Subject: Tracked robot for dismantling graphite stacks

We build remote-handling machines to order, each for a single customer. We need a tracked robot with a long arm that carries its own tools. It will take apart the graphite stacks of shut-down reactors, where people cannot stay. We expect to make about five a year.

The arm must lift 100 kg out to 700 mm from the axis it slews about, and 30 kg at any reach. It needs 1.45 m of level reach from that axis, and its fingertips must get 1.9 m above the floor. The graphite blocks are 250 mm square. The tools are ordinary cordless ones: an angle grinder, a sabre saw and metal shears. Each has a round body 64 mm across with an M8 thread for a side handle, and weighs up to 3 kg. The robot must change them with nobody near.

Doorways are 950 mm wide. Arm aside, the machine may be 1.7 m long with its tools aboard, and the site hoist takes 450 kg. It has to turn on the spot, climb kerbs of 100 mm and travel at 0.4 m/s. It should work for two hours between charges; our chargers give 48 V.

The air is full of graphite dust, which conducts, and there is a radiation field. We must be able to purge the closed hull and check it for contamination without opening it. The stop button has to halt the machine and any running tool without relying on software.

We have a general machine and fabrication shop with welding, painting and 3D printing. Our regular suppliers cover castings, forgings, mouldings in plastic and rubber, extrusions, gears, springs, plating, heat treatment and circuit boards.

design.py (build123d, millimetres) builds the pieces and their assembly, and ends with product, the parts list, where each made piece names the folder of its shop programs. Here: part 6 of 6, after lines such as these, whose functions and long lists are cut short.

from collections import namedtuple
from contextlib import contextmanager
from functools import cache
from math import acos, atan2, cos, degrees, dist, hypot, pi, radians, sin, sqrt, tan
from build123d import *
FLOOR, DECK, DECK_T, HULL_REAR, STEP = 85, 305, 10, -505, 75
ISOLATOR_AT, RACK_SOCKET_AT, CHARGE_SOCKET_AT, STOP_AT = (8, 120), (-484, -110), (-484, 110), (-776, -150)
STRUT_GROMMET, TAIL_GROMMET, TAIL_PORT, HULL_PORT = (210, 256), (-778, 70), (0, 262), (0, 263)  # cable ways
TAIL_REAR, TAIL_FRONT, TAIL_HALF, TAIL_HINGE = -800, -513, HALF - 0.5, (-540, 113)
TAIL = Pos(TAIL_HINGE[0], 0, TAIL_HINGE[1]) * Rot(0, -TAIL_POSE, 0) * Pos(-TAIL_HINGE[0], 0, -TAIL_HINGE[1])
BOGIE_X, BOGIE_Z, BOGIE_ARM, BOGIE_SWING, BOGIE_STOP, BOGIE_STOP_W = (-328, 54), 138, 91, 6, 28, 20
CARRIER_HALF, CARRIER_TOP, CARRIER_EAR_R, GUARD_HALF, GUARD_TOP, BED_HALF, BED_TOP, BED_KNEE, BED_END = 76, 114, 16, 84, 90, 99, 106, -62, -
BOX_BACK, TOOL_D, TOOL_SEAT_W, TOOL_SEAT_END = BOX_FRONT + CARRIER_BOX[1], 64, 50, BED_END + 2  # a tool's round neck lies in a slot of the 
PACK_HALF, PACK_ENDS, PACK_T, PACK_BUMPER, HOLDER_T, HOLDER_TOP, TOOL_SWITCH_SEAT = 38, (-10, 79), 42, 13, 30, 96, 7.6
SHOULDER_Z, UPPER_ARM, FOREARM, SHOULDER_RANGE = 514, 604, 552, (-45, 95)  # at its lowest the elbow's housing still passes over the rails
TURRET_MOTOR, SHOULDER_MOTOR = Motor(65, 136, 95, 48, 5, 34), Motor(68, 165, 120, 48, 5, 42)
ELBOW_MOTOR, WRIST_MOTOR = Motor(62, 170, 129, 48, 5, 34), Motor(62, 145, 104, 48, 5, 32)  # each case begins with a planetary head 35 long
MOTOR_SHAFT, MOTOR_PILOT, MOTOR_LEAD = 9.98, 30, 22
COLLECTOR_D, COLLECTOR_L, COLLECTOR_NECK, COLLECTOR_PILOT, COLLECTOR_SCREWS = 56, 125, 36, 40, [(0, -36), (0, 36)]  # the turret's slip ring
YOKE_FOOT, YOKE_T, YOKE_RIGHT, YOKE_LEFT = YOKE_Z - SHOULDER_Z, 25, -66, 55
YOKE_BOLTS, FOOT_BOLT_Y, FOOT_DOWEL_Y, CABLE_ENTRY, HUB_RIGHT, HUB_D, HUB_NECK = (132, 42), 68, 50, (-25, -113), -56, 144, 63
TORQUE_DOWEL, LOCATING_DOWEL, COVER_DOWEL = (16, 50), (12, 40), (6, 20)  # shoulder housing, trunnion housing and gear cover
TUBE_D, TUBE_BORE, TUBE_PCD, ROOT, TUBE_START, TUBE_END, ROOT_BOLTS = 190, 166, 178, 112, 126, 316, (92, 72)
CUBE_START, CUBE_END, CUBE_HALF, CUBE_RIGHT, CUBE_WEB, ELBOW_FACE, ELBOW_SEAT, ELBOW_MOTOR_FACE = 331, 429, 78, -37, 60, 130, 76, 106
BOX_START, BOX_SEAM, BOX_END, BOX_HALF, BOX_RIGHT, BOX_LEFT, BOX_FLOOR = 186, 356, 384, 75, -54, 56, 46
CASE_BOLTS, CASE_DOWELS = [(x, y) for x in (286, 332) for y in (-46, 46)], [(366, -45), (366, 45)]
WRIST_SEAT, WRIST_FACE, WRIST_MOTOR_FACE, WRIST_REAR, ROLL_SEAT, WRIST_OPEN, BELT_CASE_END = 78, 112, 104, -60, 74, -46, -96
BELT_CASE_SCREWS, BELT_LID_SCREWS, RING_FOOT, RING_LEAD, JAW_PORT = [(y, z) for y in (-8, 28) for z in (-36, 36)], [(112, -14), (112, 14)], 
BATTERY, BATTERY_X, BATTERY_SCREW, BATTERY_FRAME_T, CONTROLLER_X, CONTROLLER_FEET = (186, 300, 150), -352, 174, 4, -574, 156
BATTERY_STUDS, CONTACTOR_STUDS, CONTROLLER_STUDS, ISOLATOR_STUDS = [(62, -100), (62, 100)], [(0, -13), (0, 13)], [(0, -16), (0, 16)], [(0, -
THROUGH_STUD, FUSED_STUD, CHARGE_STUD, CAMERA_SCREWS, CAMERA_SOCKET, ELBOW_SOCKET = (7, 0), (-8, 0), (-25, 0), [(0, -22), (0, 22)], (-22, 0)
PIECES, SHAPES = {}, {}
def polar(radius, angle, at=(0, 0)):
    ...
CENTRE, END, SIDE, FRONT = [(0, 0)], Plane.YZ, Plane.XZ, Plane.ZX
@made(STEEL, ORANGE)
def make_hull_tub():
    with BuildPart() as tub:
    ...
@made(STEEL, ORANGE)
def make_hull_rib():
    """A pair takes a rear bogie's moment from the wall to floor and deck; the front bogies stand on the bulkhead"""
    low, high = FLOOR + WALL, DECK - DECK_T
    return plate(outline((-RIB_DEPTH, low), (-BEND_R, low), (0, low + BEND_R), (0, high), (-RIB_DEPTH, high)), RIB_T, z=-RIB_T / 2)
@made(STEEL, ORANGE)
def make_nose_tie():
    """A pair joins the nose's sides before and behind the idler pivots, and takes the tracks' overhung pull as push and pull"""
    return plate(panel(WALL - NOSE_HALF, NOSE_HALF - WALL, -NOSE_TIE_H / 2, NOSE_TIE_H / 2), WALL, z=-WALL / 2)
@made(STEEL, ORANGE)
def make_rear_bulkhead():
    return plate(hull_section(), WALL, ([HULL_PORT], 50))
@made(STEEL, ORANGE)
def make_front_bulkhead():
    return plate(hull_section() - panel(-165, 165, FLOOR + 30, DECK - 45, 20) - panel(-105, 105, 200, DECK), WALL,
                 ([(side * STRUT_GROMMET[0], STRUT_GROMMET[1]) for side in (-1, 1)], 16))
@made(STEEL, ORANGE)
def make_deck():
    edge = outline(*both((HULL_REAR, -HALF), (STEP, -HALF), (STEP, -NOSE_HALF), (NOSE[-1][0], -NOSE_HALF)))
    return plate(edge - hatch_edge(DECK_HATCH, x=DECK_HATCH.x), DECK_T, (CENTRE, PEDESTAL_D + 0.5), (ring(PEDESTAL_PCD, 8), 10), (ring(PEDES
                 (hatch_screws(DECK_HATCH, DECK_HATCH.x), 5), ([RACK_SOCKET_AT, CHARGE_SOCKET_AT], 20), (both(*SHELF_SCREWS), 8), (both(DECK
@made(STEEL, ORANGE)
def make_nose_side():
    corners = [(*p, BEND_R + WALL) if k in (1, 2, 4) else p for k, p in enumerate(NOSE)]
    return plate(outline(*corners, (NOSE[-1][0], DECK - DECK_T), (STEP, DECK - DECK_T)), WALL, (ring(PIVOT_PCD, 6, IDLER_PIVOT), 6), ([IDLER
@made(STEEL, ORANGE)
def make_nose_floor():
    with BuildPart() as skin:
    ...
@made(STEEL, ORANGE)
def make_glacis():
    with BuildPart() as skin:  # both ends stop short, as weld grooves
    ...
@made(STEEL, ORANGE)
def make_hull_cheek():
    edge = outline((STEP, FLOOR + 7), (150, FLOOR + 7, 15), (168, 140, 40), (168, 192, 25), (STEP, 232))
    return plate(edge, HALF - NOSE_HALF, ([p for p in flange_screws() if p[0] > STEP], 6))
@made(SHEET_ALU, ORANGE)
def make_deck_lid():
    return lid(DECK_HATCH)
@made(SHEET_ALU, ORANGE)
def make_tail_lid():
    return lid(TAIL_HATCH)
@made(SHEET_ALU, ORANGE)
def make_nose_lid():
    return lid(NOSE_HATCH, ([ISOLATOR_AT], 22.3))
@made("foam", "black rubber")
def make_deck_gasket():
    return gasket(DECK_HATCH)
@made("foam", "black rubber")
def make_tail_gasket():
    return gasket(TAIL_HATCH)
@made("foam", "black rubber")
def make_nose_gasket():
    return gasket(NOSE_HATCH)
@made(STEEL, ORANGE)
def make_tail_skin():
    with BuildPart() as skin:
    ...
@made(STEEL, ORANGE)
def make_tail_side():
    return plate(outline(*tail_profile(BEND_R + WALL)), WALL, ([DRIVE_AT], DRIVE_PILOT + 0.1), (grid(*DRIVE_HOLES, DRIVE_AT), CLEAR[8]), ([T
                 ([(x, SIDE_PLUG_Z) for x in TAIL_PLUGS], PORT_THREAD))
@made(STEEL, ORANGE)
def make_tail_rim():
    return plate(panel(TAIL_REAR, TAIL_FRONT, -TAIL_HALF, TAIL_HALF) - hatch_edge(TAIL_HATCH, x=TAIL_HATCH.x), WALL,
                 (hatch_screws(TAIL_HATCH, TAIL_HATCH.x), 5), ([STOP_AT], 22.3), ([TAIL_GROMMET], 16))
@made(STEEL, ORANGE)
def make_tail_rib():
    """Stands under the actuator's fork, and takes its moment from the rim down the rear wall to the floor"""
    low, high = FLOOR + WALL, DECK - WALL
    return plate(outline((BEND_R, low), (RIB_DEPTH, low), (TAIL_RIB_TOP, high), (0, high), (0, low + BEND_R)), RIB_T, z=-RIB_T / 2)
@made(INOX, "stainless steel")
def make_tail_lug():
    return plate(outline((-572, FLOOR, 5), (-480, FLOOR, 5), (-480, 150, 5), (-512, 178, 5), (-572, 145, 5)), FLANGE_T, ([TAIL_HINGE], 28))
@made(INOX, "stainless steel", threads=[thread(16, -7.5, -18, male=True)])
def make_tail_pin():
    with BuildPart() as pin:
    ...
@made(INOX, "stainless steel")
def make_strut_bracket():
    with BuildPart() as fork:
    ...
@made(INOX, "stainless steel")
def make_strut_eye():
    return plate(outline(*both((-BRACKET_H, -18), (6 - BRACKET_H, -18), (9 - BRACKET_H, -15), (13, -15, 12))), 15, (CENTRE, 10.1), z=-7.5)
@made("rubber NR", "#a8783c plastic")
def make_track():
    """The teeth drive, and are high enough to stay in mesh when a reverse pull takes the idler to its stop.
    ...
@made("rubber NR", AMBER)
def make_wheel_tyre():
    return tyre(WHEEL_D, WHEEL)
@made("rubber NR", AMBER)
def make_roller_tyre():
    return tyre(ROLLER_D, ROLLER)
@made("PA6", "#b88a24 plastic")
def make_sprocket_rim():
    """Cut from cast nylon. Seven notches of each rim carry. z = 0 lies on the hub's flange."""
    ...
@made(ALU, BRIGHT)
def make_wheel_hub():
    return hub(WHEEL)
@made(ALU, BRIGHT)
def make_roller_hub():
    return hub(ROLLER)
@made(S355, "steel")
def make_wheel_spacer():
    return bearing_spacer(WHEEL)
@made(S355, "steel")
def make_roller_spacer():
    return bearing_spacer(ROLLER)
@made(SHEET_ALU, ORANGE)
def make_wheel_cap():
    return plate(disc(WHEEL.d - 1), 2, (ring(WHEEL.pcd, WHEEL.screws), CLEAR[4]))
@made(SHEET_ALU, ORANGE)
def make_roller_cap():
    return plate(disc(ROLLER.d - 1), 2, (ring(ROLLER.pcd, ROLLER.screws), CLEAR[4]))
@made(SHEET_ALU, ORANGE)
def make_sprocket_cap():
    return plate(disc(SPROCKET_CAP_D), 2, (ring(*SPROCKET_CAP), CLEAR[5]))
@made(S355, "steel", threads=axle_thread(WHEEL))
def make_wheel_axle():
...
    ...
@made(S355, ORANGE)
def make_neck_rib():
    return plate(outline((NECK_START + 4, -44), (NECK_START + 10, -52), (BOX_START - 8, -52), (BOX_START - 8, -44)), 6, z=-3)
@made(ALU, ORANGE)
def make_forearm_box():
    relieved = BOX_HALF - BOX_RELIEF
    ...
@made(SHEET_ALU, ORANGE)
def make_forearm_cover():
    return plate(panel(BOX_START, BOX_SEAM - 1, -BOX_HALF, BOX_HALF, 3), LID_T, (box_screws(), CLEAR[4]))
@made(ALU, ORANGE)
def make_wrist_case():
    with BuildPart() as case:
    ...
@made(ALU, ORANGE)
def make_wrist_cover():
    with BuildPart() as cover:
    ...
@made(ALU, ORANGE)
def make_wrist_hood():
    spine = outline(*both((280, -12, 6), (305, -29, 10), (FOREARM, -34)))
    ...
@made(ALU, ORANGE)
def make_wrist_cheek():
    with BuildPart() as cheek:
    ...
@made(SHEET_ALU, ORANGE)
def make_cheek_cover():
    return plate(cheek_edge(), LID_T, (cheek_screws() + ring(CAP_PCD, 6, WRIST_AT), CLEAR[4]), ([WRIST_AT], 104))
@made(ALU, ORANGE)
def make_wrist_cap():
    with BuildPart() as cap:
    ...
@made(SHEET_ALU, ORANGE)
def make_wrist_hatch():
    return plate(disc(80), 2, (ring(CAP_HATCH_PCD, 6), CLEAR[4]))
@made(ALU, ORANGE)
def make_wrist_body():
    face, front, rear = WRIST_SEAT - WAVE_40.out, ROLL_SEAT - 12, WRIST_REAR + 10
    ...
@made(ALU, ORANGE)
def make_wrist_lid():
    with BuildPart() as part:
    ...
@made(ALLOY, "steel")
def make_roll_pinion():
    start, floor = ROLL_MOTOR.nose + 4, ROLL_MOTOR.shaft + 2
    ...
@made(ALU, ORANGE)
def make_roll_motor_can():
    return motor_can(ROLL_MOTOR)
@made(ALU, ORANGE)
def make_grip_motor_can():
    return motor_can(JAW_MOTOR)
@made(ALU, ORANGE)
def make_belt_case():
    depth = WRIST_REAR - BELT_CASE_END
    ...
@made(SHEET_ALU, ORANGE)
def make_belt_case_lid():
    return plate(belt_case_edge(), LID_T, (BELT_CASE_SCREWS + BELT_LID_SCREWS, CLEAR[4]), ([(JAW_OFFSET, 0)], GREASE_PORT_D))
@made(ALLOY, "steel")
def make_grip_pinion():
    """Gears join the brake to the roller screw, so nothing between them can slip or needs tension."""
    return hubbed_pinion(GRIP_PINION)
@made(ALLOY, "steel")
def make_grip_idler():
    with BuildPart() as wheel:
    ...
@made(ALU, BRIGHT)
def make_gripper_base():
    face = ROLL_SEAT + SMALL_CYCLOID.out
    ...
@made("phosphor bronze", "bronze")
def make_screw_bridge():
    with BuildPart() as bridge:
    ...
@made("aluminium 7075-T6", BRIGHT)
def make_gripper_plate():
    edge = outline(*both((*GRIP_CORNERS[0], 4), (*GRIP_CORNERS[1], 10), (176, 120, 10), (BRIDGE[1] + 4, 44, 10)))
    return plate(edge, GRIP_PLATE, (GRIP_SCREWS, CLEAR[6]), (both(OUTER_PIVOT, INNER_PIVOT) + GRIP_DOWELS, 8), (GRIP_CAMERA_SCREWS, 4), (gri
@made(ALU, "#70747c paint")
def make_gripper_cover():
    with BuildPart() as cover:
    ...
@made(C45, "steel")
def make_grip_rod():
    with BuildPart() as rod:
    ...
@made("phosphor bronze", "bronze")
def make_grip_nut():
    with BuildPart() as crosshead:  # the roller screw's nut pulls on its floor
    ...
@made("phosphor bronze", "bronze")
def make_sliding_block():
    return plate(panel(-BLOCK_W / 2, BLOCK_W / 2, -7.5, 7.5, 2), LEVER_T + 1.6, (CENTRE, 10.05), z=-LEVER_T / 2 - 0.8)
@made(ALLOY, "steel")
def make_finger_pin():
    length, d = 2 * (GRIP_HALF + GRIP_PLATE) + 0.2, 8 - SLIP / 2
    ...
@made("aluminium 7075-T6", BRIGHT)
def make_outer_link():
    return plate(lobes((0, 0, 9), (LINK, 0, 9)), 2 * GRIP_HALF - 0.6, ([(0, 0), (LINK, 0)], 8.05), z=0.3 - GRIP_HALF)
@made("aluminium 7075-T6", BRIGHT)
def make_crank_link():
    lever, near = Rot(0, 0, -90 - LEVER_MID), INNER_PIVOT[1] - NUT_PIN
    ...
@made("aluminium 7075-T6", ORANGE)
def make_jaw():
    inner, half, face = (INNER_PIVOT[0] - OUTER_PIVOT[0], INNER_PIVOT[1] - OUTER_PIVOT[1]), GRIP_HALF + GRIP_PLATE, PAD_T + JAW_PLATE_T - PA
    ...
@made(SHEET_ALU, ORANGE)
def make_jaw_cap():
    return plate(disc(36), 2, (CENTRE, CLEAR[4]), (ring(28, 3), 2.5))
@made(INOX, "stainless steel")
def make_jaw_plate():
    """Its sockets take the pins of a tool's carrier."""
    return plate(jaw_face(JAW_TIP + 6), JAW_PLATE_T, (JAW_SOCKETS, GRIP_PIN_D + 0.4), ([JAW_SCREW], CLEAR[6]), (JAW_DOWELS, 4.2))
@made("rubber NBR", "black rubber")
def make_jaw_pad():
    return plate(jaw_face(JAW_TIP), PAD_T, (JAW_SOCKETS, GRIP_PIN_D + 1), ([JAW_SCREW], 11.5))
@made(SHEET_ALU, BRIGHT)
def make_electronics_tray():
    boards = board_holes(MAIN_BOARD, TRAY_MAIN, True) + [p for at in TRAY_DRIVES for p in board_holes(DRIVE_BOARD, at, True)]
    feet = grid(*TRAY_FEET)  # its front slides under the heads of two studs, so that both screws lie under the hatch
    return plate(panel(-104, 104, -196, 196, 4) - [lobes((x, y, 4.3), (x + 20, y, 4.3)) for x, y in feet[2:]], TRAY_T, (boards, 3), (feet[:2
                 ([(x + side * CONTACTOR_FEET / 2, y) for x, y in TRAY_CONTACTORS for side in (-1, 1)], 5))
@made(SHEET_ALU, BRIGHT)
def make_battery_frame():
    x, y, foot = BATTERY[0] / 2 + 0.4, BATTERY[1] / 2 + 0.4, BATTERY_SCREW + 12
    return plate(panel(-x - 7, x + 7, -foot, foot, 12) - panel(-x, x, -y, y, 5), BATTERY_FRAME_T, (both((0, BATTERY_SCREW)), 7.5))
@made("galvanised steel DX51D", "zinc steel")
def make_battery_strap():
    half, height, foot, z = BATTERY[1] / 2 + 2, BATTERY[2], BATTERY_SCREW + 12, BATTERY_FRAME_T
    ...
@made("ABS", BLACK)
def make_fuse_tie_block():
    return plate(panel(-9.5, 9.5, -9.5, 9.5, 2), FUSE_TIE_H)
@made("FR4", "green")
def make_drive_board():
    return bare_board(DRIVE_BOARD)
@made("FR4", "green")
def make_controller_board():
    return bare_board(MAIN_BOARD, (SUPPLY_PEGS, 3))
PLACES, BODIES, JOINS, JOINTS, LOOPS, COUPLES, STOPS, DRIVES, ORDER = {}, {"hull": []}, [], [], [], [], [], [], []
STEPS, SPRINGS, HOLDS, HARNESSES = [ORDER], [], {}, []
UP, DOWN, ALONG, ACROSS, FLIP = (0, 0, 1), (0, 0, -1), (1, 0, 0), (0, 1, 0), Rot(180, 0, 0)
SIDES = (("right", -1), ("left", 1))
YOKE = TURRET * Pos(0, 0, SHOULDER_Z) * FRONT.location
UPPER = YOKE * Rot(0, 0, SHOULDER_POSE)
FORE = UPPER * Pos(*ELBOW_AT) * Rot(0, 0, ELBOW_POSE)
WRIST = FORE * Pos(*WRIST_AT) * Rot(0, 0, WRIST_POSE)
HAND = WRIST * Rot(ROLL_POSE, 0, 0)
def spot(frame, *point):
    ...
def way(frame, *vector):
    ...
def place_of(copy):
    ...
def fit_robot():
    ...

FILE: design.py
def copies(piece):
    return [SHAPES[piece]().moved(frame) for frame in PLACES[piece]]


# ================================================================ Wiring
# VBAT, 48 V 70 A: battery, main fuse, isolator; a 15 A branch goes to the controller board.
# CHARGE, 10 A: from the socket to its own fuse on the battery's terminal, so that the robot charges, and stays dead, with the isolator off.
# VM, 48 V: behind two contactors in series. It feeds the track controller (2 x 18 A, 2 x 36 A at peak) and, through 30 A, the controller board.
#   There blade fuses feed three buses, and a chopper burns what the motors return once the battery is cut off:
#   7.5 A: board 1 (right idler and tail actuators, 2 A each), and on through 5 A to board 3 (left idler actuator, 2 A)
#   15 A: board 2 (shoulder 5.3 A at its rating and 13 A at its peak, turret 4.5 A, shoulder camera)
#   15 A: board 4 (elbow 4 A, wrist 4.2 A, elbow camera), and on through 5 A to board 5 (roll and grip, 1.5 A each, gripper camera)
# VBRAKE, 48 V 2 A from VBAT: lifts the arm's brakes, enables every bridge and the track controller, and precharges VM through a 50 ohm PTC.
#   It also feeds the enable transmitter on the jaw, without whose field no tool runs: not at a stop, and not in its dock once the jaws have left it.
# The stop button's two contacts each hold one contactor in, and both together VBRAKE on; no processor takes part.
#   They are fed through the brake resistor's thermostat and the charge socket's cap, so a hot resistor or a charger stops the robot too.
# VLOGIC, 48 V 3 A: stays on at a stop. It feeds the track controller's logic and encoders, so that nothing but bridges and capacitors hangs on VM.
#   From it each board makes its own 12 V (gate drivers, camera, radios), 5 V (encoders) and 3.3 V.
# A bus carries VM, VBRAKE, VLOGIC, CAN and one video pair. Motor, brake and encoder share one plug. Contacts of 5 A are doubled or trebled.
# All that goes into the arm passes the turret's slip ring, and there data and video run in screened pairs.
# Through shoulder and elbow the wires lie loose, so that each twists alone: 720 degrees a metre at most, where the pairs bear 1000.
SIGNAL, LIGHT, MEDIUM, HEAVY, POWER, MAIN = "AWG26 PTFE", "AWG24 PTFE", "AWG20 PTFE", "AWG18 PTFE", "AWG14 PTFE", "10 mm2 silicone"
PAIRS, PAIR_D = ("CAN", "VID", "CAM", "AIM", "DAT"), 2
CAN = [("CANH", f"{SIGNAL} yellow", 0.05), ("CANL", f"{SIGNAL} green", 0.05)]
VIDEO = [("VIDEO_P", f"{SIGNAL} violet", 0.02), ("VIDEO_N", f"{SIGNAL} white", 0.02)]
CAMERA = [("+12V", f"{SIGNAL} red", 0.3), ("GND", f"{SIGNAL} black", 0.3), ("CAMERA_P", f"{SIGNAL} violet", 0.02), ("CAMERA_N", f"{SIGNAL} white", 0.02),
          ("AIM_A", f"{SIGNAL} yellow", 0.02), ("AIM_B", f"{SIGNAL} green", 0.02)]
ENABLE = [("VBRAKE", f"{SIGNAL} grey", 0.02), ("GND", f"{SIGNAL} black", 0.02)]


def bus_wires(rail, amps, size=MEDIUM):
    return [*[(rail, f"{size} red", amps / 3)] * 3, ("VLOGIC", f"{LIGHT} orange", 0.3), CAN[0], VIDEO[0],
            *[("GND", f"{size} black", amps / 3)] * 3, ("VBRAKE", f"{SIGNAL} grey", 0.8), CAN[1], VIDEO[1]]


def motor_wires(axis, amps, size=MEDIUM, brake=True, doubled=True):
    share = amps / 2 if doubled else amps
    first, second = (f"M{axis}1", f"{size} brown", share), (f"M{axis}2", f"{size} blue", share)
    return [first, ("+5V", f"{SIGNAL} red", 0.1), (f"DATA_A{axis}", f"{SIGNAL} violet", 0.02), brake and (f"DATA_B{axis}", f"{SIGNAL} white", 0.02), second,
            doubled and first, ("GND", f"{SIGNAL} black", 0.1), brake and ("VBRAKE", f"{SIGNAL} orange", 0.2), brake and (f"BRAKE{axis}", f"{SIGNAL} grey", 0.2), doubled and second]


def wires(start, end, table, pins=None):
    """Pin to pin; pins: those at the start, where they are not 1, 2, 3."""
    rows = [(pin, row) for pin, row in zip(pins or range(1, len(table) + 1), table) if row]
    return [[row[0], f"{start}.{pin}", f"{end}.{k}", *row[1:]] for k, (pin, row) in enumerate(rows, 1)]


def plug(board, ref, **more):
    """All bus plugs have the same pin-out, and so have all motor plugs."""
    return {"board": f"Drive board-{board}" if board else "Controller board-1", "ref": ref, "keyed": "printed sleeve and length", **more}


def lead(copy, at, out, by="lead", **more):
    frame = place_of(copy)
    return {"on": copy, "by": by, "at": spot(frame, *at), "out": way(frame, *out), **more}


def stud(copy, at, z, heading, m=6):
    return lead(copy, (*at, z), polar(1, heading), f"ring M{m}", row=way(place_of(copy), 0, 0, 1 if z > 0 else -1))


def harness(name, after, ends, runs, table, cover=None, screened=False):
    runs = [{"via": run, "cover": cover} if cover and isinstance(run, list) else run for run in runs]
    names = {step for run in runs for step in (run["via"] if isinstance(run, dict) else run) if isinstance(step, str)}
    holds, singles, pairs = {k: v for k, v in HOLDS.items() if k in names}, [], {}
    for row in table:
        net, (start, first), (end, second) = row[0], row[1].split("."), row[2].split(".")
        if screened and net.startswith(PAIRS):
            pair = pairs.setdefault((start, end, net[:3]), {"kind": "2x0.08 screened twisted pair PTFE robot cable", "d": PAIR_D, "from": start, "to": end, "cores": []})
            pair["cores"].append([net, first, second, row[3].split()[-1], row[4]])
        else:
            singles.append(row)
    HARNESSES.append({"name": name, "after": after, "ends": ends, "holds": holds, "runs": runs, "wires": singles, "cables": list(pairs.values())})


def via(frame, *points):
    return [spot(frame, *p) for p in points]


def collector_wires(bus, motor, camera, rail):
    return wires("ring", bus, bus_wires(rail, 11.4)) + wires("ring", motor, motor_wires("A", 8, HEAVY), range(13, 23)) + wires("ring", camera, CAMERA, range(23, 29))


def wire_hull():
    last, top = "Track controller-1", BATTERY[2]
    harness("Main supply", last, {
        "fuse": stud("Main fuse-1", (0, 0), 20, 90), "in": stud("Isolator-1", ISOLATOR_STUDS[0], -30, 180, 5), "out": stud("Isolator-1", ISOLATOR_STUDS[1], -30, 180, 5),
        "k1": stud("Branch fuse-1", THROUGH_STUD, 16, 40)},
        [["fuse", 30, "fuse side", 215, "main rear"], ["k1", 100, "main rear"], ["main rear", 135, "main front"],
         {"via": ["main front", 310, [STEP, 130, 203], "in"], "cover": "sleeve"}, {"via": ["main front", 300, [STEP, 142, 210], "out"], "cover": "sleeve"}],
        [["BATTERY", "fuse.1", "in.1", f"{MAIN} red", 60], ["VBAT", "out.1", "k1.1", f"{MAIN} red", 60]])
    harness("Contactor link", last, {"k1": stud("Contactor-2", CONTACTOR_STUDS[0], 58, -90), "k2": stud("Contactor-1", CONTACTOR_STUDS[0], 58, -90)},
            [["k1", 33, "k2"]], [["LINK", "k1.1", "k2.1", f"{MAIN} red", 60]])
    harness("Board supply", last, {
        "board": plug(0, "J1"), "k1": stud("Branch fuse-1", FUSED_STUD, 16, 200, 5), "k2": stud("Drive fuse-1", FUSED_STUD, 16, 110, 5),
        "minus": stud("Battery-1", BATTERY_STUDS[0], top + 3, 10)},
        [["board", 235, [-238, 40, 200], [-240, 110, 195], "k1"], ["board", 100, "k2"], ["board", 160, "minus"]],
        [*(["VM", f"board.{pin}", "k2.1", f"{POWER} red", 13.5] for pin in (1, 4)), ["VBAT", "board.5", "k1.1", f"{POWER} orange", 6],
         *(["GND", f"board.{pin}", "minus.1", f"{POWER} black", 10] for pin in (2, 3, 6))])
    harness("Coils", last, {"board": plug(0, "J3"), **{f"k{n}": lead(f"Contactor-{n}", (24, 0, 45), (1, 0, 0)) for n in (1, 2)}},
            [["board", 155, [-200, 0, 168], [-234, 30, 160], "k1"], ["board", 220, [-150, 10, 185], [-148, 100, 175], "k2"]],
            [w for n in (1, 2) for w in wires("board", f"k{n}", [(f"ARMED{n}", f"{LIGHT} red", 0.12), (f"COIL{n}", f"{LIGHT} black", 0.12)], (n, n + 2))])
    harness("Brake resistor", last, {"board": plug(0, "J2"), "resistor": lead("Brake resistor-1", (0, -64, 20), (0, -1, 0))},
            [["board", 225, [-90, -68, 180], [-45, -78, 140], "floor", 125, [STEP - 3, -110, 122], "nose", 85, "resistor"]],
            wires("board", "resistor", [("VLOGIC", f"{LIGHT} orange", 0.25), *[("VM_RESISTOR", f"{HEAVY} red", 3.3)] * 2,
                                        ("VLOGIC_COOL", f"{LIGHT} white", 0.25), *[("DUMP", f"{HEAVY} blue", 3.3)] * 2]), "braid")
    harness("Charger", last, {"board": plug(0, "J6"), "socket": lead("Charge socket-1", (0, 0, -14), DOWN, "solder"),
                              "fuse": stud("Main fuse-1", CHARGE_STUD, 20, 180, 5), "minus": stud("Battery-1", BATTERY_STUDS[0], top + 6, 42)},
            [{"via": ["board", 285, [-205, -10, 235], [-270, 45, 256], "charger"], "cover": "twisted"}, ["minus", 245, [-255, -20, 284], [-280, 40, 275], "charger"],
             ["charger", 175, [-460, 95, 256], "socket"], ["fuse", 44, "fuse branch", 148, [-455, 112, 256], "socket"]],
            [["CHARGE", "fuse.1", "socket.3", "AWG16 red", 8], ["GND", "minus.1", "socket.4", "AWG16 black", 8],
             *wires("board", "socket", [("VLOGIC_COOL", f"{LIGHT} white", 0.25), ("VLOGIC_LOOP", f"{LIGHT} orange", 0.25)])])
    for n, start, length, table in ((1, plug(0, "J7"), 110, bus_wires("VM_ACTUATORS>VM", 6)), (2, plug(0, "J8"), 150, bus_wires("VM_SHOULDER>VM", 9.6)),
                                    (3, plug(1, "J2"), 270, bus_wires("VM_OUT>VM", 3, LIGHT))):
        harness(f"Bus link {n}", last, {"a": start, "b": plug(n, "J1")}, [["a", length, "b"]], wires("a", "b", table), "twisted")
    harness("Turret motor", "@turret drive", {"board": plug(2, "J4"), "motor": lead("Turret motor-1", (0, TURRET_MOTOR.d / 2, -45), (0, 1, 0))},
            [["board", 140, "motor"]], wires("board", "motor", motor_wires("B", 5, HEAVY)), screened=True)
    harness("Collector", "@turret drive", {"ring": lead("Collector stator-1", (0, COLLECTOR_D / 2, -35), ACROSS), "bus": plug(0, "J9"), "drive": plug(2, "J3"), "port": plug(2, "J5")},
            [["ring", 195, "bus"], ["ring", 140, "drive"], ["ring", 100, "port"]], collector_wires("bus", "drive", "port", "VM_ARM"), screened=True)
    for k, (hand, s) in enumerate(SIDES):
        harness(f"{hand.capitalize()} idler actuator", last, {"board": plug(1 + 2 * k, "J3", fitted_in_place=True), "motor": lead(f"Actuator housing-{k + 1}", (19, -38, 0), (-1, 0, 0))},
                [["board", (110, 180)[k], f"{hand} low", 140, f"{hand} high", 135, [STEP - 3, s * STRUT_GROMMET[0], STRUT_GROMMET[1]], [100, s * 214, 248], "motor"]],
                wires("board", "motor", motor_wires("A", 2, LIGHT, False)), "braid")
        harness(f"{hand.capitalize()} track motor", last, {
            "drive": lead("Track controller-1", (-15, s * 50, 42), UP, "screw", pitch=4), "motor": lead(f"Track gearmotor-{k + 1}", (-50 * s, 80, -110), (-s, 0, 0))},
            [["drive", 125, "motor"]], wires("drive", "motor", motor_wires("T", 18, "1.5 mm2 silicone")))
    harness("Tail", last, {
        "k2": stud("Drive fuse-1", THROUGH_STUD, 16, 35), "minus": stud("Battery-1", BATTERY_STUDS[0], top, 75), "control": plug(0, "J4"), "board": plug(1, "J4", fitted_in_place=True),
        "plus_in": stud("Track controller-1", CONTROLLER_STUDS[1], 42, 0), "minus_in": stud("Track controller-1", CONTROLLER_STUDS[0], 42, 0),
        "can": lead("Track controller-1", (-22, 0, 42), UP, "JST XH 5"), "stop": lead("Stop button-1", (0, 0, -45), DOWN, "screw"),
        "motor": lead("Actuator housing-3", (19, -38, 0), (-1, 0, 0), "M12 5", after="Actuator housing-3", fitted_in_place=True)},
        [["k2", 190, [-240, 12, 222], [-275, 0, 262], "strap"], ["minus", 140, [-290, -30, 256], "strap"], {"via": ["control", 260, [-240, -40, 235], [-280, -4, 260], "strap"], "cover": "twisted"},
         {"via": ["board", 330, [-170, -70, 225], [-280, -2, 262], "strap"], "cover": "braid"},
         ["strap", 335, [HULL_REAR, *HULL_PORT], *via(TAIL, (TAIL_FRONT - 6, *TAIL_PORT), (-570, 0, 250)), "tail post"],
         ["tail post", 80, "plus_in"], ["tail post", 80, "minus_in"], ["tail post", 100, "can"], {"via": ["tail post", 315, *via(TAIL, (-640, 0, 165), (-740, -15, 170)), "tail wall"], "cover": "braid"},
         ["tail wall", 160, "stop"], {"via": ["tail wall", 320, *via(TAIL, (-745, 0, 255), (*TAIL_GROMMET, DECK - 3), (-805, 50, 360)), "motor"], "cover": "braid"}],
        [["VM", "k2.1", "plus_in.1", f"{MAIN} red", 40], ["GND", "minus.1", "minus_in.1", f"{MAIN} black", 40],
         *wires("control", "stop", [row for n in (1, 2) for row in (("VLOGIC_LOOP", f"{LIGHT} orange", 0.12), (f"ARMED{n}", f"{LIGHT} red", 0.12))], (1, 2, 6, 7)),
         *wires("control", "can", [*CAN, ("GND", f"{LIGHT} black", 0.15), ("VBRAKE", f"{SIGNAL} grey", 0.05), ("VLOGIC", f"{LIGHT} brown", 0.1)], (3, 4, 5, 8, 9)),
         *wires("board", "motor", motor_wires("B", 2, brake=False, doubled=False))])
    feeds = [[(rail, f"{LIGHT} red", 0.35), ("GND", f"{LIGHT} black", 0.35)] for rail in ("+12V", "+12V_VIDEO", "+12V_CAMERA")]
    HOLDS["gland"] = {"by": "Deck gland-1", "at": [*RACK_SOCKET_AT, DECK + 12], "along": UP}
    HOLDS["beam"]["after"] = "Rack camera-1"
    socket = dict(after="Rack camera-1", keyed="length")
    harness("Rack", last, {"board": plug(0, "J5", fitted_in_place=True), "camera": lead("Rack camera-1", (0, 46, 39), ACROSS, "M8 6", **socket),
                           "data": lead("Radio-1", (0, -20, 15), (0, -1, 0), "M8 4", **socket), "video": lead("Radio-2", (0, -20, 15), (0, -1, 0), "M8 4", **socket)},
            [["board", 130, "rack front", 185, [BOGIE_X[0], -190, 210], "rack rear", 210, [-478, -125, 240], "gland", 140, "beam"],
             ["beam", 100, [-425, -40, 385], "data"], ["beam", 160, [-415, 0, 380], "video"], ["beam", 275, [-350, -90, 410], [-300, -140, 490], "camera"]],
            wires("board", "data", [*feeds[0], ("TX", f"{SIGNAL} yellow", 0.01), ("RX", f"{SIGNAL} green", 0.01)], (1, 8, 4, 11))
            + wires("board", "video", feeds[1] + VIDEO, (2, 9, 6, 13)) + wires("board", "camera", feeds[2] + CAMERA[2:], (3, 10, 7, 14, 5, 12)), "braid")


def wire_arm():
    x, z = CABLE_ENTRY
    for name, step in (("bung", "Turret bung-1"), ("trunnion", "@trunnion housing"), ("root", HOLDS["root"]["tie"])):
        HOLDS[name]["after"] = step
    harness("Shoulder", HOLDS["yoke"]["tie"], {
        "ring": lead("Collector rotor-1", (0, 0, COLLECTOR_NECK), UP), "next": plug(4, "J1", after="Drive board-4", fitted_in_place=True),
        "camera": lead("Shoulder camera-1", (*CAMERA_SOCKET, 0), DOWN, "JST XH 6", fitted_in_place=True),
        "motor": lead("Shoulder encoder-1", (0, 0, -SHOULDER_MOTOR.length), DOWN, "M17 10", exit=way(YOKE, -1, 0, 0), after="@shoulder drive", fitted_in_place=True)},
        [["ring", 115, "bung", 88, "yoke"], ["yoke", 160, *via(YOKE, (-100, -115, -25)), "motor"],
         {"via": ["yoke", 285, *via(YOKE, (-95, -105, -30), (-65, -115, -100), (x, -100, z), (x, -72, z)), "trunnion"], "cover": "violet braid"}, ["trunnion", 160, *via(YOKE, (-45, 35, -100), (5, 35, -110)), "camera"],
         {"via": ["trunnion", 405, *via(YOKE, (-30, 25, -122), (0, 0, -100)), *via(UPPER, (0, 0, -55), (0, 0, -15), (28, 0, 12), (70, 0, 4), (TUBE_START, 0, 5)), "root"]},
         ["root", 340, *via(UPPER, (TUBE_START + 60, 0, 65), (TUBE_END - 15, 0, 0), (CUBE_START + 25, 0, 0)), "next"]],
        collector_wires("next", "motor", "camera", "VM"), "braid", screened=True)
    window, riser = via(UPPER, (385, 58, 65), (383, 42, 86)), via(UPPER, (435, 0, 105), (450, 0, 135), (475, 0, 160))
    harness("Elbow", "Drive board-5", {
        "bus": plug(4, "J2"), "a": plug(4, "J3"), "b": plug(4, "J4"), "port": plug(4, "J5"),
        "next": plug(5, "J1"), "camera": lead("Elbow camera-1", (*ELBOW_SOCKET, 0), DOWN, "M8 6", exit=way(UPPER, *polar(1, 135), 0)),
        "elbow": lead("Elbow motor-1", (-ELBOW_MOTOR.d / 2, 0, -20), (-1, 0, 0), "Micro-Fit 2x5"),
        "wrist": lead("Wrist motor-1", (0, WRIST_MOTOR.d / 2, -64), ACROSS, "Micro-Fit 2x5")},
        [["bus", 110, "cube"], ["a", 72, "cube"], ["b", 120, "cube"], ["port", 140, "cube"], ["cube", 210, *window, "web"], ["web", 65, "elbow"], ["web", 185, *riser, "belt"],
         ["belt", 117, *via(UPPER, (555, 24, 163), (585, 32, 163)), "camera"],
         {"via": ["belt", 280, *via(UPPER, (UPPER_ARM - 25, 0, 166)), *via(FORE, (0, 0, 145), (0, 0, 40)), "hub"]},
         ["hub", 390, *via(FORE, (-4, 18, -58), (4, 37, -34), (24, 24, -6), (58, 2, 0), (BOX_START + 10, 0, 0)), "box"], ["box", 60, "next"], ["box", 105, "wrist"]],
        wires("bus", "next", bus_wires("VM_OUT>VM", 3, LIGHT)) + wires("a", "elbow", motor_wires("A", 7)) + wires("b", "wrist", motor_wires("B", 4.2)) + wires("port", "camera", CAMERA),
        "braid", screened=True)
    HOLDS["cheek"]["after"] = HOLDS["box side"]["after"] = "@wrist cheek"
    for name, ref, first, beside, unit, last, table in (
            ("Roll motor", "J3", 155, 0, lead("Roll motor-1", (0, -MOTOR_LEAD, 0), UP), [75, "wrist rear", 75, *via(WRIST, (-32, -55, -32))], motor_wires("A", 1.5, SIGNAL)),
            ("Grip motor", "J4", 120, 3.6, lead("Grip motor-1", (0, MOTOR_LEAD, 0), UP), [190, *via(WRIST, (WRIST_REAR, *JAW_PORT), (-80, *JAW_PORT), (-91, 28, -25), (-91, 68, -25))], motor_wires("B", 1.5, SIGNAL)),
            ("Slip ring", "J5", 75, -3.2, lead("Slip ring stator-1", (*RING_LEAD, ROLL_SEAT), DOWN), [75, "wrist rear", 165, *via(WRIST, (-10, -76, -30), (45, -75, -16))], CAMERA[:4])):
        ends = {"board": plug(5, ref, fitted_in_place=True, after="@wrist cheek"), "unit": unit}
        runs = [["board", first, "box side", 200 + round(beside), *via(FORE, (314 + beside, -54, -44), (324 + beside, -32, -48), (338, beside - 6, -48), (360, beside, -48), (385, beside, -66)),
                 "cheek", 190, *via(FORE, (FOREARM - 25, beside, -74)), *via(WRIST, (0, beside, -55), (0, 18, beside - 32)), "wrist side", *last, "unit"]]
        rows = wires("board", "unit", table)
        if name == "Slip ring":  # the brake rail comes from the end of the bus
            ends["bus"] = plug(5, "J2", fitted_in_place=True, after="@wrist cheek")
            runs.append(["bus", 110, "box side"])
            rows += [[net, f"bus.{pin}", f"unit.{k}", *rest] for (net, *rest), pin, k in zip(ENABLE, (10, 7), (5, 6))]
        harness(name, "Jaw pad-2", ends, runs, rows, "twisted")
    harness("Tool enable", "Gripper camera-1", {"ring": lead("Slip ring rotor-1", (37, 0, 108), UP), "jaw": lead("Enable transmitter-1", (-5, -20, -6), (-1, 0, 0))},
            [["ring", 85, "palm", 175, *via(HAND * SIDE.location, (225, 85, -78)), "jaw"]], wires("ring", "jaw", ENABLE), "sleeve")
    harness("Gripper camera", "Gripper camera-1", {"ring": lead("Slip ring rotor-1", (-37, 0, 108), UP), "camera": lead("Gripper camera-1", (160, 0, 22), (-1, 0, 0))},
            [{"via": ["ring", 160, *via(HAND * SIDE.location, (128, 0, 44), (122, 0, 90), (134, 0, 104), (145, 0, 88), (146, 0, 62)), "camera"], "cover": "sleeve"}], wires("ring", "camera", CAMERA[:4]))


def wire_tools():
    size = "1.5 mm2 silicone"
    for n, (tool, top) in enumerate((("Angle grinder", (58, 9)), ("Sabre saw", (0, 22)), ("Power shears", (70, 9))), 1):
        ends = {"switch": lead(f"Tool switch-{n}", (0, 31, 14), ACROSS), "tool": lead(f"{tool}-1", (-8, *top), ACROSS)}
        runs, pack = [["switch", 85, "tool"]], "tool"
        if tool == "Sabre saw":  # it lies in the box, and its pack hangs on the carrier's front
            ends["pack"], pack = lead("Pack holder-1", (0, HOLDER_TOP, 10), ACROSS), "pack"
            over = [via(place_of("Saw plate-1"), point) for point in ((16, CARRIER_TOP + 10, BOX_BACK), (40, CARRIER_TOP + 22, BOX_BACK - 10))]
            runs = [["switch", 235, *over[0], "tool"], ["switch", 205, *over[1], "pack"]]
        harness(f"{tool} switch", f"@tool {n}", ends, runs, [
            ["PACK", "switch.1", f"{pack}.1", f"{size} red", 15], ["MOTOR", "switch.2", "tool.2", f"{size} brown", 15],
            *(["RETURN", "switch.3", f"{end}.3", f"{size} black", 15] for end in ends if end != "switch")], "sleeve")


if __name__ == "__main__":
    fit_robot()
    wire_hull()
    wire_arm()
    wire_tools()
    assembly = Compound(children=[
        *copies("Hull tub"),  # Hull tub
        *copies("Rear bulkhead"),  # Rear bulkhead
        *copies("Front bulkhead"),  # Front bulkhead
        *copies("Nose side"),  # Nose side
        *copies("Nose floor"),  # Nose floor
        *copies("Nose tie"),  # Nose tie
        *copies("Hull rib"),  # Hull rib
        *copies("Deck"),  # Deck
        *copies("Glacis"),  # Glacis
        *copies("Hull cheek"),  # Hull cheek
        *copies("Tail lug"),  # Tail lug
        *copies("Strut bracket"),  # Strut bracket
        *copies("Strut eye"),  # Strut eye
        *copies("Bush 25x8"),  # Bush 25x8
        *copies("Tail skin"),  # Tail skin
        *copies("Tail side"),  # Tail side
        *copies("Tail rib"),  # Tail rib
        *copies("Tail rim"),  # Tail rim
        *copies("Tail pin"),  # Tail pin
        *copies("Nut M16, thread lock"),  # Nut M16, thread lock
        *copies("Grommet 16x4.5"),  # Grommet 16x4.5
        *copies("Port plug"),  # Port plug
        *copies("Grommet 50x44"),  # Grommet 50x44
        *copies("Grommet 50x40"),  # Grommet 50x40
        *copies("Stop button"),  # Stop button
        *copies("Panel nut"),  # Panel nut
        *copies("Deck gland"),  # Deck gland
        *copies("Charge socket"),  # Charge socket
        *copies("Track gearmotor"),  # Track gearmotor
        *copies("Track gearmotor output"),  # Track gearmotor output
        *copies("Drive housing"),  # Drive housing
        *copies("Bearing 32007 outer"),  # Bearing 32007 outer
        *copies("Bearing 32007 inner"),  # Bearing 32007 inner
        *copies("Shaft seal 45"),  # Shaft seal 45
        *copies("Sprocket shaft"),  # Sprocket shaft
        *copies("Cone spacer"),  # Cone spacer
        *copies("Bearing nut"),  # Bearing nut
        *copies("Key"),  # Key
        *copies("Cap screw M8x30, thread lock"),  # Cap screw M8x30, thread lock
        *copies("Sprocket"),  # Sprocket
        *copies("Dowel 10x60"),  # Dowel 10x60
        *copies("Sprocket rim"),  # Sprocket rim
        *copies("Washer M5"),  # Washer M5
        *copies("Button screw M5x40, thread lock"),  # Button screw M5x40, thread lock
        *copies("Cap screw M8x30 class 12.9, thread lock"),  # Cap screw M8x30 class 12.9, thread lock
        *copies("Sprocket cap"),  # Sprocket cap
        *copies("Axle flange"),  # Axle flange
        *copies("Roller axle"),  # Roller axle
        *copies("Button screw M6x14, thread lock"),  # Button screw M6x14, thread lock
        *copies("Roller hub"),  # Roller hub
        *copies("Roller tyre"),  # Roller tyre
        *copies("Bearing 6003 outer"),  # Bearing 6003 outer
        *copies("Bearing 6003 inner"),  # Bearing 6003 inner
        *copies("Roller spacer"),  # Roller spacer
        *copies("Roller cap"),  # Roller cap
        *copies("Button screw M4x10, thread lock"),  # Button screw M4x10, thread lock
        *copies("Idler pivot"),  # Idler pivot
        *copies("Bush 30x25"),  # Bush 30x25
        *copies("Button screw M6x12 class 10.9, thread lock"),  # Button screw M6x12 class 10.9, thread lock
        *copies("Idler arm"),  # Idler arm
        *copies("Idler shaft"),  # Idler shaft
        *copies("Idler arm plug"),  # Idler arm plug
        *copies("Set screw M12x35, thread lock"),  # Set screw M12x35, thread lock
        *copies("Nut M12, thread lock"),  # Nut M12, thread lock
        *copies("Spring seat"),  # Spring seat
        *copies("Tension spring"),  # Tension spring
        *copies("Bush 30x15"),  # Bush 30x15
        *copies("Wiper"),  # Wiper
        *copies("Shaft cap"),  # Shaft cap
        *copies("Button screw M8x20, thread lock"),  # Button screw M8x20, thread lock
        *copies("Barrel cap"),  # Barrel cap
        *copies("Idler head"),  # Idler head
        *copies("Tension rod"),  # Tension rod
        *copies("Idler axle"),  # Idler axle
        *copies("Idler crank"),  # Idler crank
        *copies("Guide key"),  # Guide key
        *copies("Button screw M4x8, thread lock"),  # Button screw M4x8, thread lock
        *copies("Actuator housing"),  # Actuator housing
        *copies("Actuator rod"),  # Actuator rod
        *copies("Shoulder screw"),  # Shoulder screw
        *copies("Wheel hub"),  # Wheel hub
        *copies("Wheel tyre"),  # Wheel tyre
        *copies("Bearing 6205 outer"),  # Bearing 6205 outer
        *copies("Bearing 6205 inner"),  # Bearing 6205 inner
        *copies("Wheel spacer"),  # Wheel spacer
        *copies("Nut M20, thread lock"),  # Nut M20, thread lock
        *copies("Wheel cap"),  # Wheel cap
        *copies("Bogie pin"),  # Bogie pin
        *copies("Bogie stop"),  # Bogie stop
        *copies("Button screw M6x14 class 10.9, thread lock"),  # Button screw M6x14 class 10.9, thread lock
        *copies("Bogie beam"),  # Bogie beam
        *copies("Bogie sleeve"),  # Bogie sleeve
        *copies("Wheel axle"),  # Wheel axle
        *copies("Pivot cap"),  # Pivot cap
        *copies("Button screw M8x16, thread lock"),  # Button screw M8x16, thread lock
        *copies("Track"),  # Track
        *copies("Tie mount"),  # Tie mount
        *copies("Battery frame"),  # Battery frame
        *copies("Brake resistor"),  # Brake resistor
        *copies("Button screw M5x10, thread lock"),  # Button screw M5x10, thread lock
        *copies("Tray buffer"),  # Tray buffer
        *copies("Tray stud"),  # Tray stud
        *copies("Electronics tray"),  # Electronics tray
        *copies("Standoff"),  # Standoff
        *copies("Controller board"),  # Controller board
        *copies("Cap screw M3x6, thread lock"),  # Cap screw M3x6, thread lock
        *copies("Drive board"),  # Drive board
        *copies("Contactor"),  # Contactor
        *copies("Drive fuse"),  # Drive fuse
        *copies("Button screw M5x12, thread lock"),  # Button screw M5x12, thread lock
        *copies("Branch fuse"),  # Branch fuse
        *copies("Button screw M6x12, thread lock"),  # Button screw M6x12, thread lock
        *copies("Battery"),  # Battery
        *copies("Battery strap"),  # Battery strap
        *copies("Button screw M6x12, nylon patch"),  # Button screw M6x12, nylon patch
        *copies("Main fuse"),  # Main fuse
        *copies("Fuse tie block"),  # Fuse tie block
        *copies("Track controller"),  # Track controller
        *copies("Turret reducer housing"),  # Turret reducer housing
        *copies("Turret reducer output"),  # Turret reducer output
        *copies("Turret reducer input"),  # Turret reducer input
        *copies("Pedestal"),  # Pedestal
        *copies("Turret gear case"),  # Turret gear case
        *copies("Cap screw M8x55 class 12.9, thread lock"),  # Cap screw M8x55 class 12.9, thread lock
        *copies("Turret gear"),  # Turret gear
        *copies("Cap screw M4x16, thread lock"),  # Cap screw M4x16, thread lock
        *copies("Turret motor plate"),  # Turret motor plate
        *copies("Turret motor"),  # Turret motor
        *copies("Turret brake"),  # Turret brake
        *copies("Turret encoder"),  # Turret encoder
        *copies("Turret rotor"),  # Turret rotor
        *copies("Cap screw M5x16, thread lock"),  # Cap screw M5x16, thread lock
        *copies("Motor pinion"),  # Motor pinion
        *copies("Set screw M4x5, thread lock"),  # Set screw M4x5, thread lock
        *copies("Collector stator"),  # Collector stator
        *copies("Collector rotor"),  # Collector rotor
        *copies("Cap screw M4x12, thread lock"),  # Cap screw M4x12, thread lock
        *copies("Slew shim"),  # Slew shim
        *copies("Slew clamp"),  # Slew clamp
        *copies("Slew bearing outer"),  # Slew bearing outer
        *copies("Slew bearing inner"),  # Slew bearing inner
        *copies("Slew ring"),  # Slew ring
        *copies("Cap screw M6x16, thread lock"),  # Cap screw M6x16, thread lock
        *copies("Shaft seal 125"),  # Shaft seal 125
        *copies("Turret hub"),  # Turret hub
        *copies("Collector tube"),  # Collector tube
        *copies("Cap screw M10x70 class 12.9, thread lock"),  # Cap screw M10x70 class 12.9, thread lock
        *copies("Cap screw M10x25, thread lock"),  # Cap screw M10x25, thread lock
        *copies("Button screw M5x16, thread lock"),  # Button screw M5x16, thread lock
        *copies("Turret bung"),  # Turret bung
        *copies("Yoke base"),  # Yoke base
        *copies("Cap screw M12x25 class 12.9, thread lock"),  # Cap screw M12x25 class 12.9, thread lock
        *copies("Dowel 16x50"),  # Dowel 16x50
        *copies("Dowel 12x40"),  # Dowel 12x40
        *copies("Diamond pin 12x40"),  # Diamond pin 12x40
        *copies("Shoulder housing"),  # Shoulder housing
        *copies("Shoulder reducer housing"),  # Shoulder reducer housing
        *copies("Shoulder reducer output"),  # Shoulder reducer output
        *copies("Shoulder reducer input"),  # Shoulder reducer input
        *copies("Shoulder gear"),  # Shoulder gear
        *copies("Cap screw M4x20, thread lock"),  # Cap screw M4x20, thread lock
        *copies("Shoulder motor"),  # Shoulder motor
        *copies("Shoulder brake"),  # Shoulder brake
        *copies("Shoulder encoder"),  # Shoulder encoder
        *copies("Shoulder rotor"),  # Shoulder rotor
        *copies("Cap screw M5x20, thread lock"),  # Cap screw M5x20, thread lock
        *copies("Cluster pinion"),  # Cluster pinion
        *copies("Cluster gear"),  # Cluster gear
        *copies("Bearing 6000 inner"),  # Bearing 6000 inner
        *copies("Bearing 6000 outer"),  # Bearing 6000 outer
        *copies("Dowel 6x20"),  # Dowel 6x20
        *copies("Shoulder cover"),  # Shoulder cover
        *copies("Shoulder hub"),  # Shoulder hub
        *copies("Washer M10 300 HV"),  # Washer M10 300 HV
        *copies("Cap screw M10x35 class 12.9, thread lock"),  # Cap screw M10x35 class 12.9, thread lock
        *copies("Hub bung"),  # Hub bung
        *copies("Lower chain end"),  # Lower chain end
        *copies("Chain link"),  # Chain link
        *copies("Chain pin"),  # Chain pin
        *copies("Upper chain end"),  # Upper chain end
        *copies("Button screw M4x12, thread lock"),  # Button screw M4x12, thread lock
        *copies("Shoulder trunnion"),  # Shoulder trunnion
        *copies("Cap screw M12x45, thread lock"),  # Cap screw M12x45, thread lock
        *copies("Trunnion housing"),  # Trunnion housing
        *copies("Grommet 22x9"),  # Grommet 22x9
        *copies("Tie anchor"),  # Tie anchor
        *copies("Bearing 6912 outer"),  # Bearing 6912 outer
        *copies("Bearing 6912 inner"),  # Bearing 6912 inner
        *copies("Dowel 6x16"),  # Dowel 6x16
        *copies("Arm tube"),  # Arm tube
        *copies("Root flange"),  # Root flange
        *copies("Cap screw M6x20, thread lock"),  # Cap screw M6x20, thread lock
        *copies("Cap screw M12x40 class 12.9, thread lock"),  # Cap screw M12x40 class 12.9, thread lock
        *copies("Head flange"),  # Head flange
        *copies("Elbow housing"),  # Elbow housing
        *copies("Reducer 45 housing"),  # Reducer 45 housing
        *copies("Reducer 45 output"),  # Reducer 45 output
        *copies("Reducer 45 input"),  # Reducer 45 input
        *copies("Elbow side plate"),  # Elbow side plate
        *copies("Cap screw M8x35 class 12.9, thread lock"),  # Cap screw M8x35 class 12.9, thread lock
        *copies("Pulley 70T"),  # Pulley 70T
        *copies("Elbow motor"),  # Elbow motor
        *copies("Elbow brake"),  # Elbow brake
        *copies("Elbow encoder"),  # Elbow encoder
        *copies("Elbow rotor"),  # Elbow rotor
        *copies("Pulley 18T flanged"),  # Pulley 18T flanged
        *copies("Elbow belt"),  # Elbow belt
        *copies("Tie post"),  # Tie post
        *copies("Motor cap gasket"),  # Motor cap gasket
        *copies("Elbow motor cap"),  # Elbow motor cap
        *copies("Button screw M4x16, thread lock"),  # Button screw M4x16, thread lock
        *copies("Elbow stop"),  # Elbow stop
        *copies("Cap screw M8x25 class 12.9, thread lock"),  # Cap screw M8x25 class 12.9, thread lock
        *copies("Hole plug"),  # Hole plug
        *copies("Elbow hub"),  # Elbow hub
        *copies("Cable liner"),  # Cable liner
        *copies("Forearm neck"),  # Forearm neck
        *copies("Neck plate"),  # Neck plate
        *copies("Neck rib"),  # Neck rib
        *copies("Forearm box"),  # Forearm box
        *copies("Wrist case"),  # Wrist case
        *copies("Dowel 10x24"),  # Dowel 10x24
        *copies("Diamond pin 10x24"),  # Diamond pin 10x24
        *copies("Wrist reducer housing"),  # Wrist reducer housing
        *copies("Wrist reducer output"),  # Wrist reducer output
        *copies("Wrist reducer input"),  # Wrist reducer input
        *copies("Wrist body"),  # Wrist body
        *copies("Cap screw M10x25 class 12.9, thread lock"),  # Cap screw M10x25 class 12.9, thread lock
        *copies("Bush 8x10"),  # Bush 8x10
        *copies("Roll reducer housing"),  # Roll reducer housing
        *copies("Roll reducer output"),  # Roll reducer output
        *copies("Roll reducer input"),  # Roll reducer input
        *copies("Roll gear"),  # Roll gear
        *copies("Roll motor"),  # Roll motor
        *copies("Roll brake"),  # Roll brake
        *copies("Roll encoder"),  # Roll encoder
        *copies("Roll rotor"),  # Roll rotor
        *copies("Roll pinion"),  # Roll pinion
        *copies("Roll motor can"),  # Roll motor can
        *copies("Slip ring stator"),  # Slip ring stator
        *copies("Slip ring rotor"),  # Slip ring rotor
        *copies("Cap screw M4x40, thread lock"),  # Cap screw M4x40, thread lock
        *copies("Gripper base"),  # Gripper base
        *copies("Thrust bearing seat washer"),  # Thrust bearing seat washer
        *copies("Thrust bearing shaft washer"),  # Thrust bearing shaft washer
        *copies("Grip rod"),  # Grip rod
        *copies("Grip screw"),  # Grip screw
        *copies("Cap screw M6x55 class 12.9, thread lock"),  # Cap screw M6x55 class 12.9, thread lock
        *copies("Belt case"),  # Belt case
        *copies("Bearing 6800 outer"),  # Bearing 6800 outer
        *copies("Bearing 6800 inner"),  # Bearing 6800 inner
        *copies("Grip pinion"),  # Grip pinion
        *copies("Grip motor"),  # Grip motor
        *copies("Grip brake"),  # Grip brake
        *copies("Grip encoder"),  # Grip encoder
        *copies("Grip rotor"),  # Grip rotor
        *copies("Grip motor can"),  # Grip motor can
        *copies("Grip idler"),  # Grip idler
        *copies("Washer M8 300 HV"),  # Washer M8 300 HV
        *copies("Belt case lid"),  # Belt case lid
        *copies("Cap screw M4x50, thread lock"),  # Cap screw M4x50, thread lock
        *copies("Grease plug"),  # Grease plug
        *copies("Pulley 36T flanged"),  # Pulley 36T flanged
        *copies("Wrist motor"),  # Wrist motor
        *copies("Wrist brake"),  # Wrist brake
        *copies("Wrist encoder"),  # Wrist encoder
        *copies("Wrist rotor"),  # Wrist rotor
        *copies("Pulley 18T"),  # Pulley 18T
        *copies("Wrist belt"),  # Wrist belt
        *copies("Wrist cover"),  # Wrist cover
        *copies("Wrist hood"),  # Wrist hood
        *copies("Grip nut"),  # Grip nut
        *copies("Roller nut"),  # Roller nut
        *copies("Screw wiper 26"),  # Screw wiper 26
        *copies("Screw wiper 18"),  # Screw wiper 18
        *copies("Guide rod"),  # Guide rod
        *copies("Screw bridge"),  # Screw bridge
        *copies("Flange nut M8, thread lock"),  # Flange nut M8, thread lock
        *copies("Nut M8"),  # Nut M8
        *copies("Crank link"),  # Crank link
        *copies("Sliding block"),  # Sliding block
        *copies("Dowel 10x55"),  # Dowel 10x55
        *copies("Dowel 8x20"),  # Dowel 8x20
        *copies("Gripper plate"),  # Gripper plate
        *copies("Button screw M6x16, thread lock"),  # Button screw M6x16, thread lock
        *copies("Gripper cover"),  # Gripper cover
        *copies("Outer link"),  # Outer link
        *copies("Finger pin"),  # Finger pin
        *copies("Button screw M5x8, thread lock"),  # Button screw M5x8, thread lock
        *copies("Jaw"),  # Jaw
        *copies("Dowel 4x10"),  # Dowel 4x10
        *copies("Jaw plate"),  # Jaw plate
        *copies("Button screw M6x25, thread lock"),  # Button screw M6x25, thread lock
        *copies("Nut M6"),  # Nut M6
        *copies("Jaw cap"),  # Jaw cap
        *copies("Jaw pad"),  # Jaw pad
        *copies("Enable transmitter"),  # Enable transmitter
        *copies("Cap screw M3x10, thread lock"),  # Cap screw M3x10, thread lock
        *copies("Dowel 5x16"),  # Dowel 5x16
        *copies("Wrist lid"),  # Wrist lid
        *copies("Wrist cheek"),  # Wrist cheek
        *copies("Bearing 6810 outer"),  # Bearing 6810 outer
        *copies("Bearing 6810 inner"),  # Bearing 6810 inner
        *copies("Cap screw M8x25, thread lock"),  # Cap screw M8x25, thread lock
        *copies("Dowel 6x30"),  # Dowel 6x30
        *copies("Gripper camera"),  # Gripper camera
        *copies("Camera window"),  # Camera window
        *copies("Trunnion cover"),  # Trunnion cover
        *copies("Shoulder camera"),  # Shoulder camera
        *copies("Elbow cover"),  # Elbow cover
        *copies("Elbow hood"),  # Elbow hood
        *copies("Elbow camera"),  # Elbow camera
        *copies("Elbow camera stalk"),  # Elbow camera stalk
        *copies("Elbow camera head"),  # Elbow camera head
        *copies("Elbow camera eye"),  # Elbow camera eye
        *copies("Vent plug"),  # Vent plug
        *copies("Board cover"),  # Board cover
        *copies("Elbow hub cover"),  # Elbow hub cover
        *copies("Forearm cover"),  # Forearm cover
        *copies("Cheek cover"),  # Cheek cover
        *copies("Wrist cap"),  # Wrist cap
        *copies("Button screw M4x20, thread lock"),  # Button screw M4x20, thread lock
        *copies("Wrist hatch"),  # Wrist hatch
        *copies("Nose gasket"),  # Nose gasket
        *copies("Gasket spacer"),  # Gasket spacer
        *copies("Nose lid"),  # Nose lid
        *copies("Isolator"),  # Isolator
        *copies("Tail gasket"),  # Tail gasket
        *copies("Tail lid"),  # Tail lid
        *copies("Deck gasket"),  # Deck gasket
        *copies("Deck lid"),  # Deck lid
        *copies("Rail"),  # Rail
        *copies("Pipe clamp"),  # Pipe clamp
        *copies("Rail post"),  # Rail post
        *copies("Post foot"),  # Post foot
        *copies("Rail shelf"),  # Rail shelf
        *copies("Shelf lip"),  # Shelf lip
        *copies("Rail plug"),  # Rail plug
        *copies("Cap screw M8x16, thread lock"),  # Cap screw M8x16, thread lock
        *copies("Clamp block"),  # Clamp block
        *copies("Rack buffer"),  # Rack buffer
        *copies("Front beam"),  # Front beam
        *copies("Cap screw M8x50, thread lock"),  # Cap screw M8x50, thread lock
        *copies("Beam cap"),  # Beam cap
        *copies("Radio"),  # Radio
        *copies("Radio cap"),  # Radio cap
        *copies("Radio aerial"),  # Radio aerial
        *copies("Camera bracket"),  # Camera bracket
        *copies("Cap screw M8x55, thread lock"),  # Cap screw M8x55, thread lock
        *copies("Rack camera"),  # Rack camera
        *copies("Rack camera foot"),  # Rack camera foot
        *copies("Rack camera head"),  # Rack camera head
        *copies("Rack camera window"),  # Rack camera window
        *copies("Middle beam"),  # Middle beam
        *copies("Rear beam"),  # Rear beam
        *copies("Rack plate"),  # Rack plate
        *copies("Cap screw M8x60, thread lock"),  # Cap screw M8x60, thread lock
        *copies("Tall cradle foot"),  # Tall cradle foot
        *copies("Tall cradle side"),  # Tall cradle side
        *copies("Tall cradle back"),  # Tall cradle back
        *copies("Tall cradle front"),  # Tall cradle front
        *copies("Tall station plate"),  # Tall station plate
        *copies("Button screw M4x6, thread lock"),  # Button screw M4x6, thread lock
        *copies("Dock spacer"),  # Dock spacer
        *copies("Dock plate"),  # Dock plate
        *copies("Button screw M8x30, thread lock"),  # Button screw M8x30, thread lock
        *copies("Grinder plate"),  # Grinder plate
        *copies("Guard plate"),  # Guard plate
        *copies("Grip box"),  # Grip box
        *copies("Tool plate"),  # Tool plate
        *copies("Grip pin"),  # Grip pin
        *copies("Tool switch"),  # Tool switch
        *copies("Cap screw M4x12, nylon patch"),  # Cap screw M4x12, nylon patch
        *copies("Dock pin"),  # Dock pin
        *copies("Angle grinder"),  # Angle grinder
        *copies("Grinder disc"),  # Grinder disc
        *copies("Grinder nut"),  # Grinder nut
        *copies("Carrier strap"),  # Carrier strap
        *copies("Button screw M8x12, thread lock"),  # Button screw M8x12, thread lock
        *copies("Ball plunger"),  # Ball plunger
        *copies("Plunger ball"),  # Plunger ball
        *copies("Nut M10, thread lock"),  # Nut M10, thread lock
        *copies("Low cradle foot"),  # Low cradle foot
        *copies("Low cradle side"),  # Low cradle side
        *copies("Low cradle back"),  # Low cradle back
        *copies("Low cradle front"),  # Low cradle front
        *copies("Station plate"),  # Station plate
        *copies("Saw plate"),  # Saw plate
        *copies("Hanger box"),  # Hanger box
        *copies("Hanger plate"),  # Hanger plate
        *copies("Saw splint"),  # Saw splint
        *copies("Pack holder"),  # Pack holder
        *copies("Tool pack"),  # Tool pack
        *copies("Pack bumper"),  # Pack bumper
        *copies("Sabre saw"),  # Sabre saw
        *copies("Saw blade"),  # Saw blade
        *copies("Tool strap"),  # Tool strap
        *copies("Shears plate"),  # Shears plate
        *copies("Painted tool plate"),  # Painted tool plate
        *copies("Power shears"),  # Power shears
    ])

    product = {
        "name": "Tracked dismantling robot with arm and tool magazine",
        "yearly": 5,
        "pieces": PIECES, "bodies": BODIES, "joins": JOINS, "joints": JOINTS, "loops": LOOPS, "couples": COUPLES, "stops": STOPS,
        "springs": SPRINGS, "drives": DRIVES, "order": ORDER, "harnesses": HARNESSES,
        "tolerances": {"together": [["Wrist lid", "Wrist body"], ["Wrist cheek", "Forearm box"], ["Gripper plate", "Gripper base"], ["Shoulder cover", "Shoulder housing"]],
                       "Yoke base": dowel_holes(*((d, [(y, z, x - YOKE_FOOT) for x, y in foot_points(FOOT_DOWEL_Y)])
                                                  for d, z in ((TORQUE_DOWEL[0], YOKE_LEFT - 10), (LOCATING_DOWEL[0], YOKE_RIGHT + 10)))),
                       **{piece: dowel_holes((d, [(*p, z) for p in points])) for piece, d, points, z in (
                           ("Shoulder housing", TORQUE_DOWEL[0], foot_points(FOOT_DOWEL_Y), YOKE_LEFT + 10),
                           ("Trunnion housing", LOCATING_DOWEL[0], foot_points(FOOT_DOWEL_Y), YOKE_RIGHT - 10),
                           ("Forearm box", 10, CASE_DOWELS, BOX_LEFT - 6), ("Wrist case", 10, CASE_DOWELS, BOX_LEFT + 6))}},
        # Load chart, as for a crane: 100 kg to 700 from the turret axis with the hand hanging and the forearm within 45 degrees of plumb, and 30 kg at any reach.
        # The controller keeps to it by the motors' currents and its inclinometer.
        "tools": [{"on": "Gripper base-1", "at": spot(HAND, 370, 0, 0), "payload_kg": 100}],
        "show": [{"move": {"turret": 87, "shoulder": 5, "elbow": 107, "wrist": 64, "jaws": 19, "roll": -180}, "seconds": 2},
                 {"move": {"shoulder": 24, "elbow": 108, "wrist": 44}, "seconds": 0.8},
                 {"move": {"jaws": -14}, "seconds": 0.7},
                 {"move": {"shoulder": -3, "elbow": 114, "wrist": 65}, "seconds": 1.5},
                 {"move": {"turret": -20, "roll": -90, "right sprocket": 360, "left sprocket": 360}, "seconds": 1.5}],
        "spec": {"grams": 360000, "volts": 48, "watts": 600, "run_hours": 2},
    }
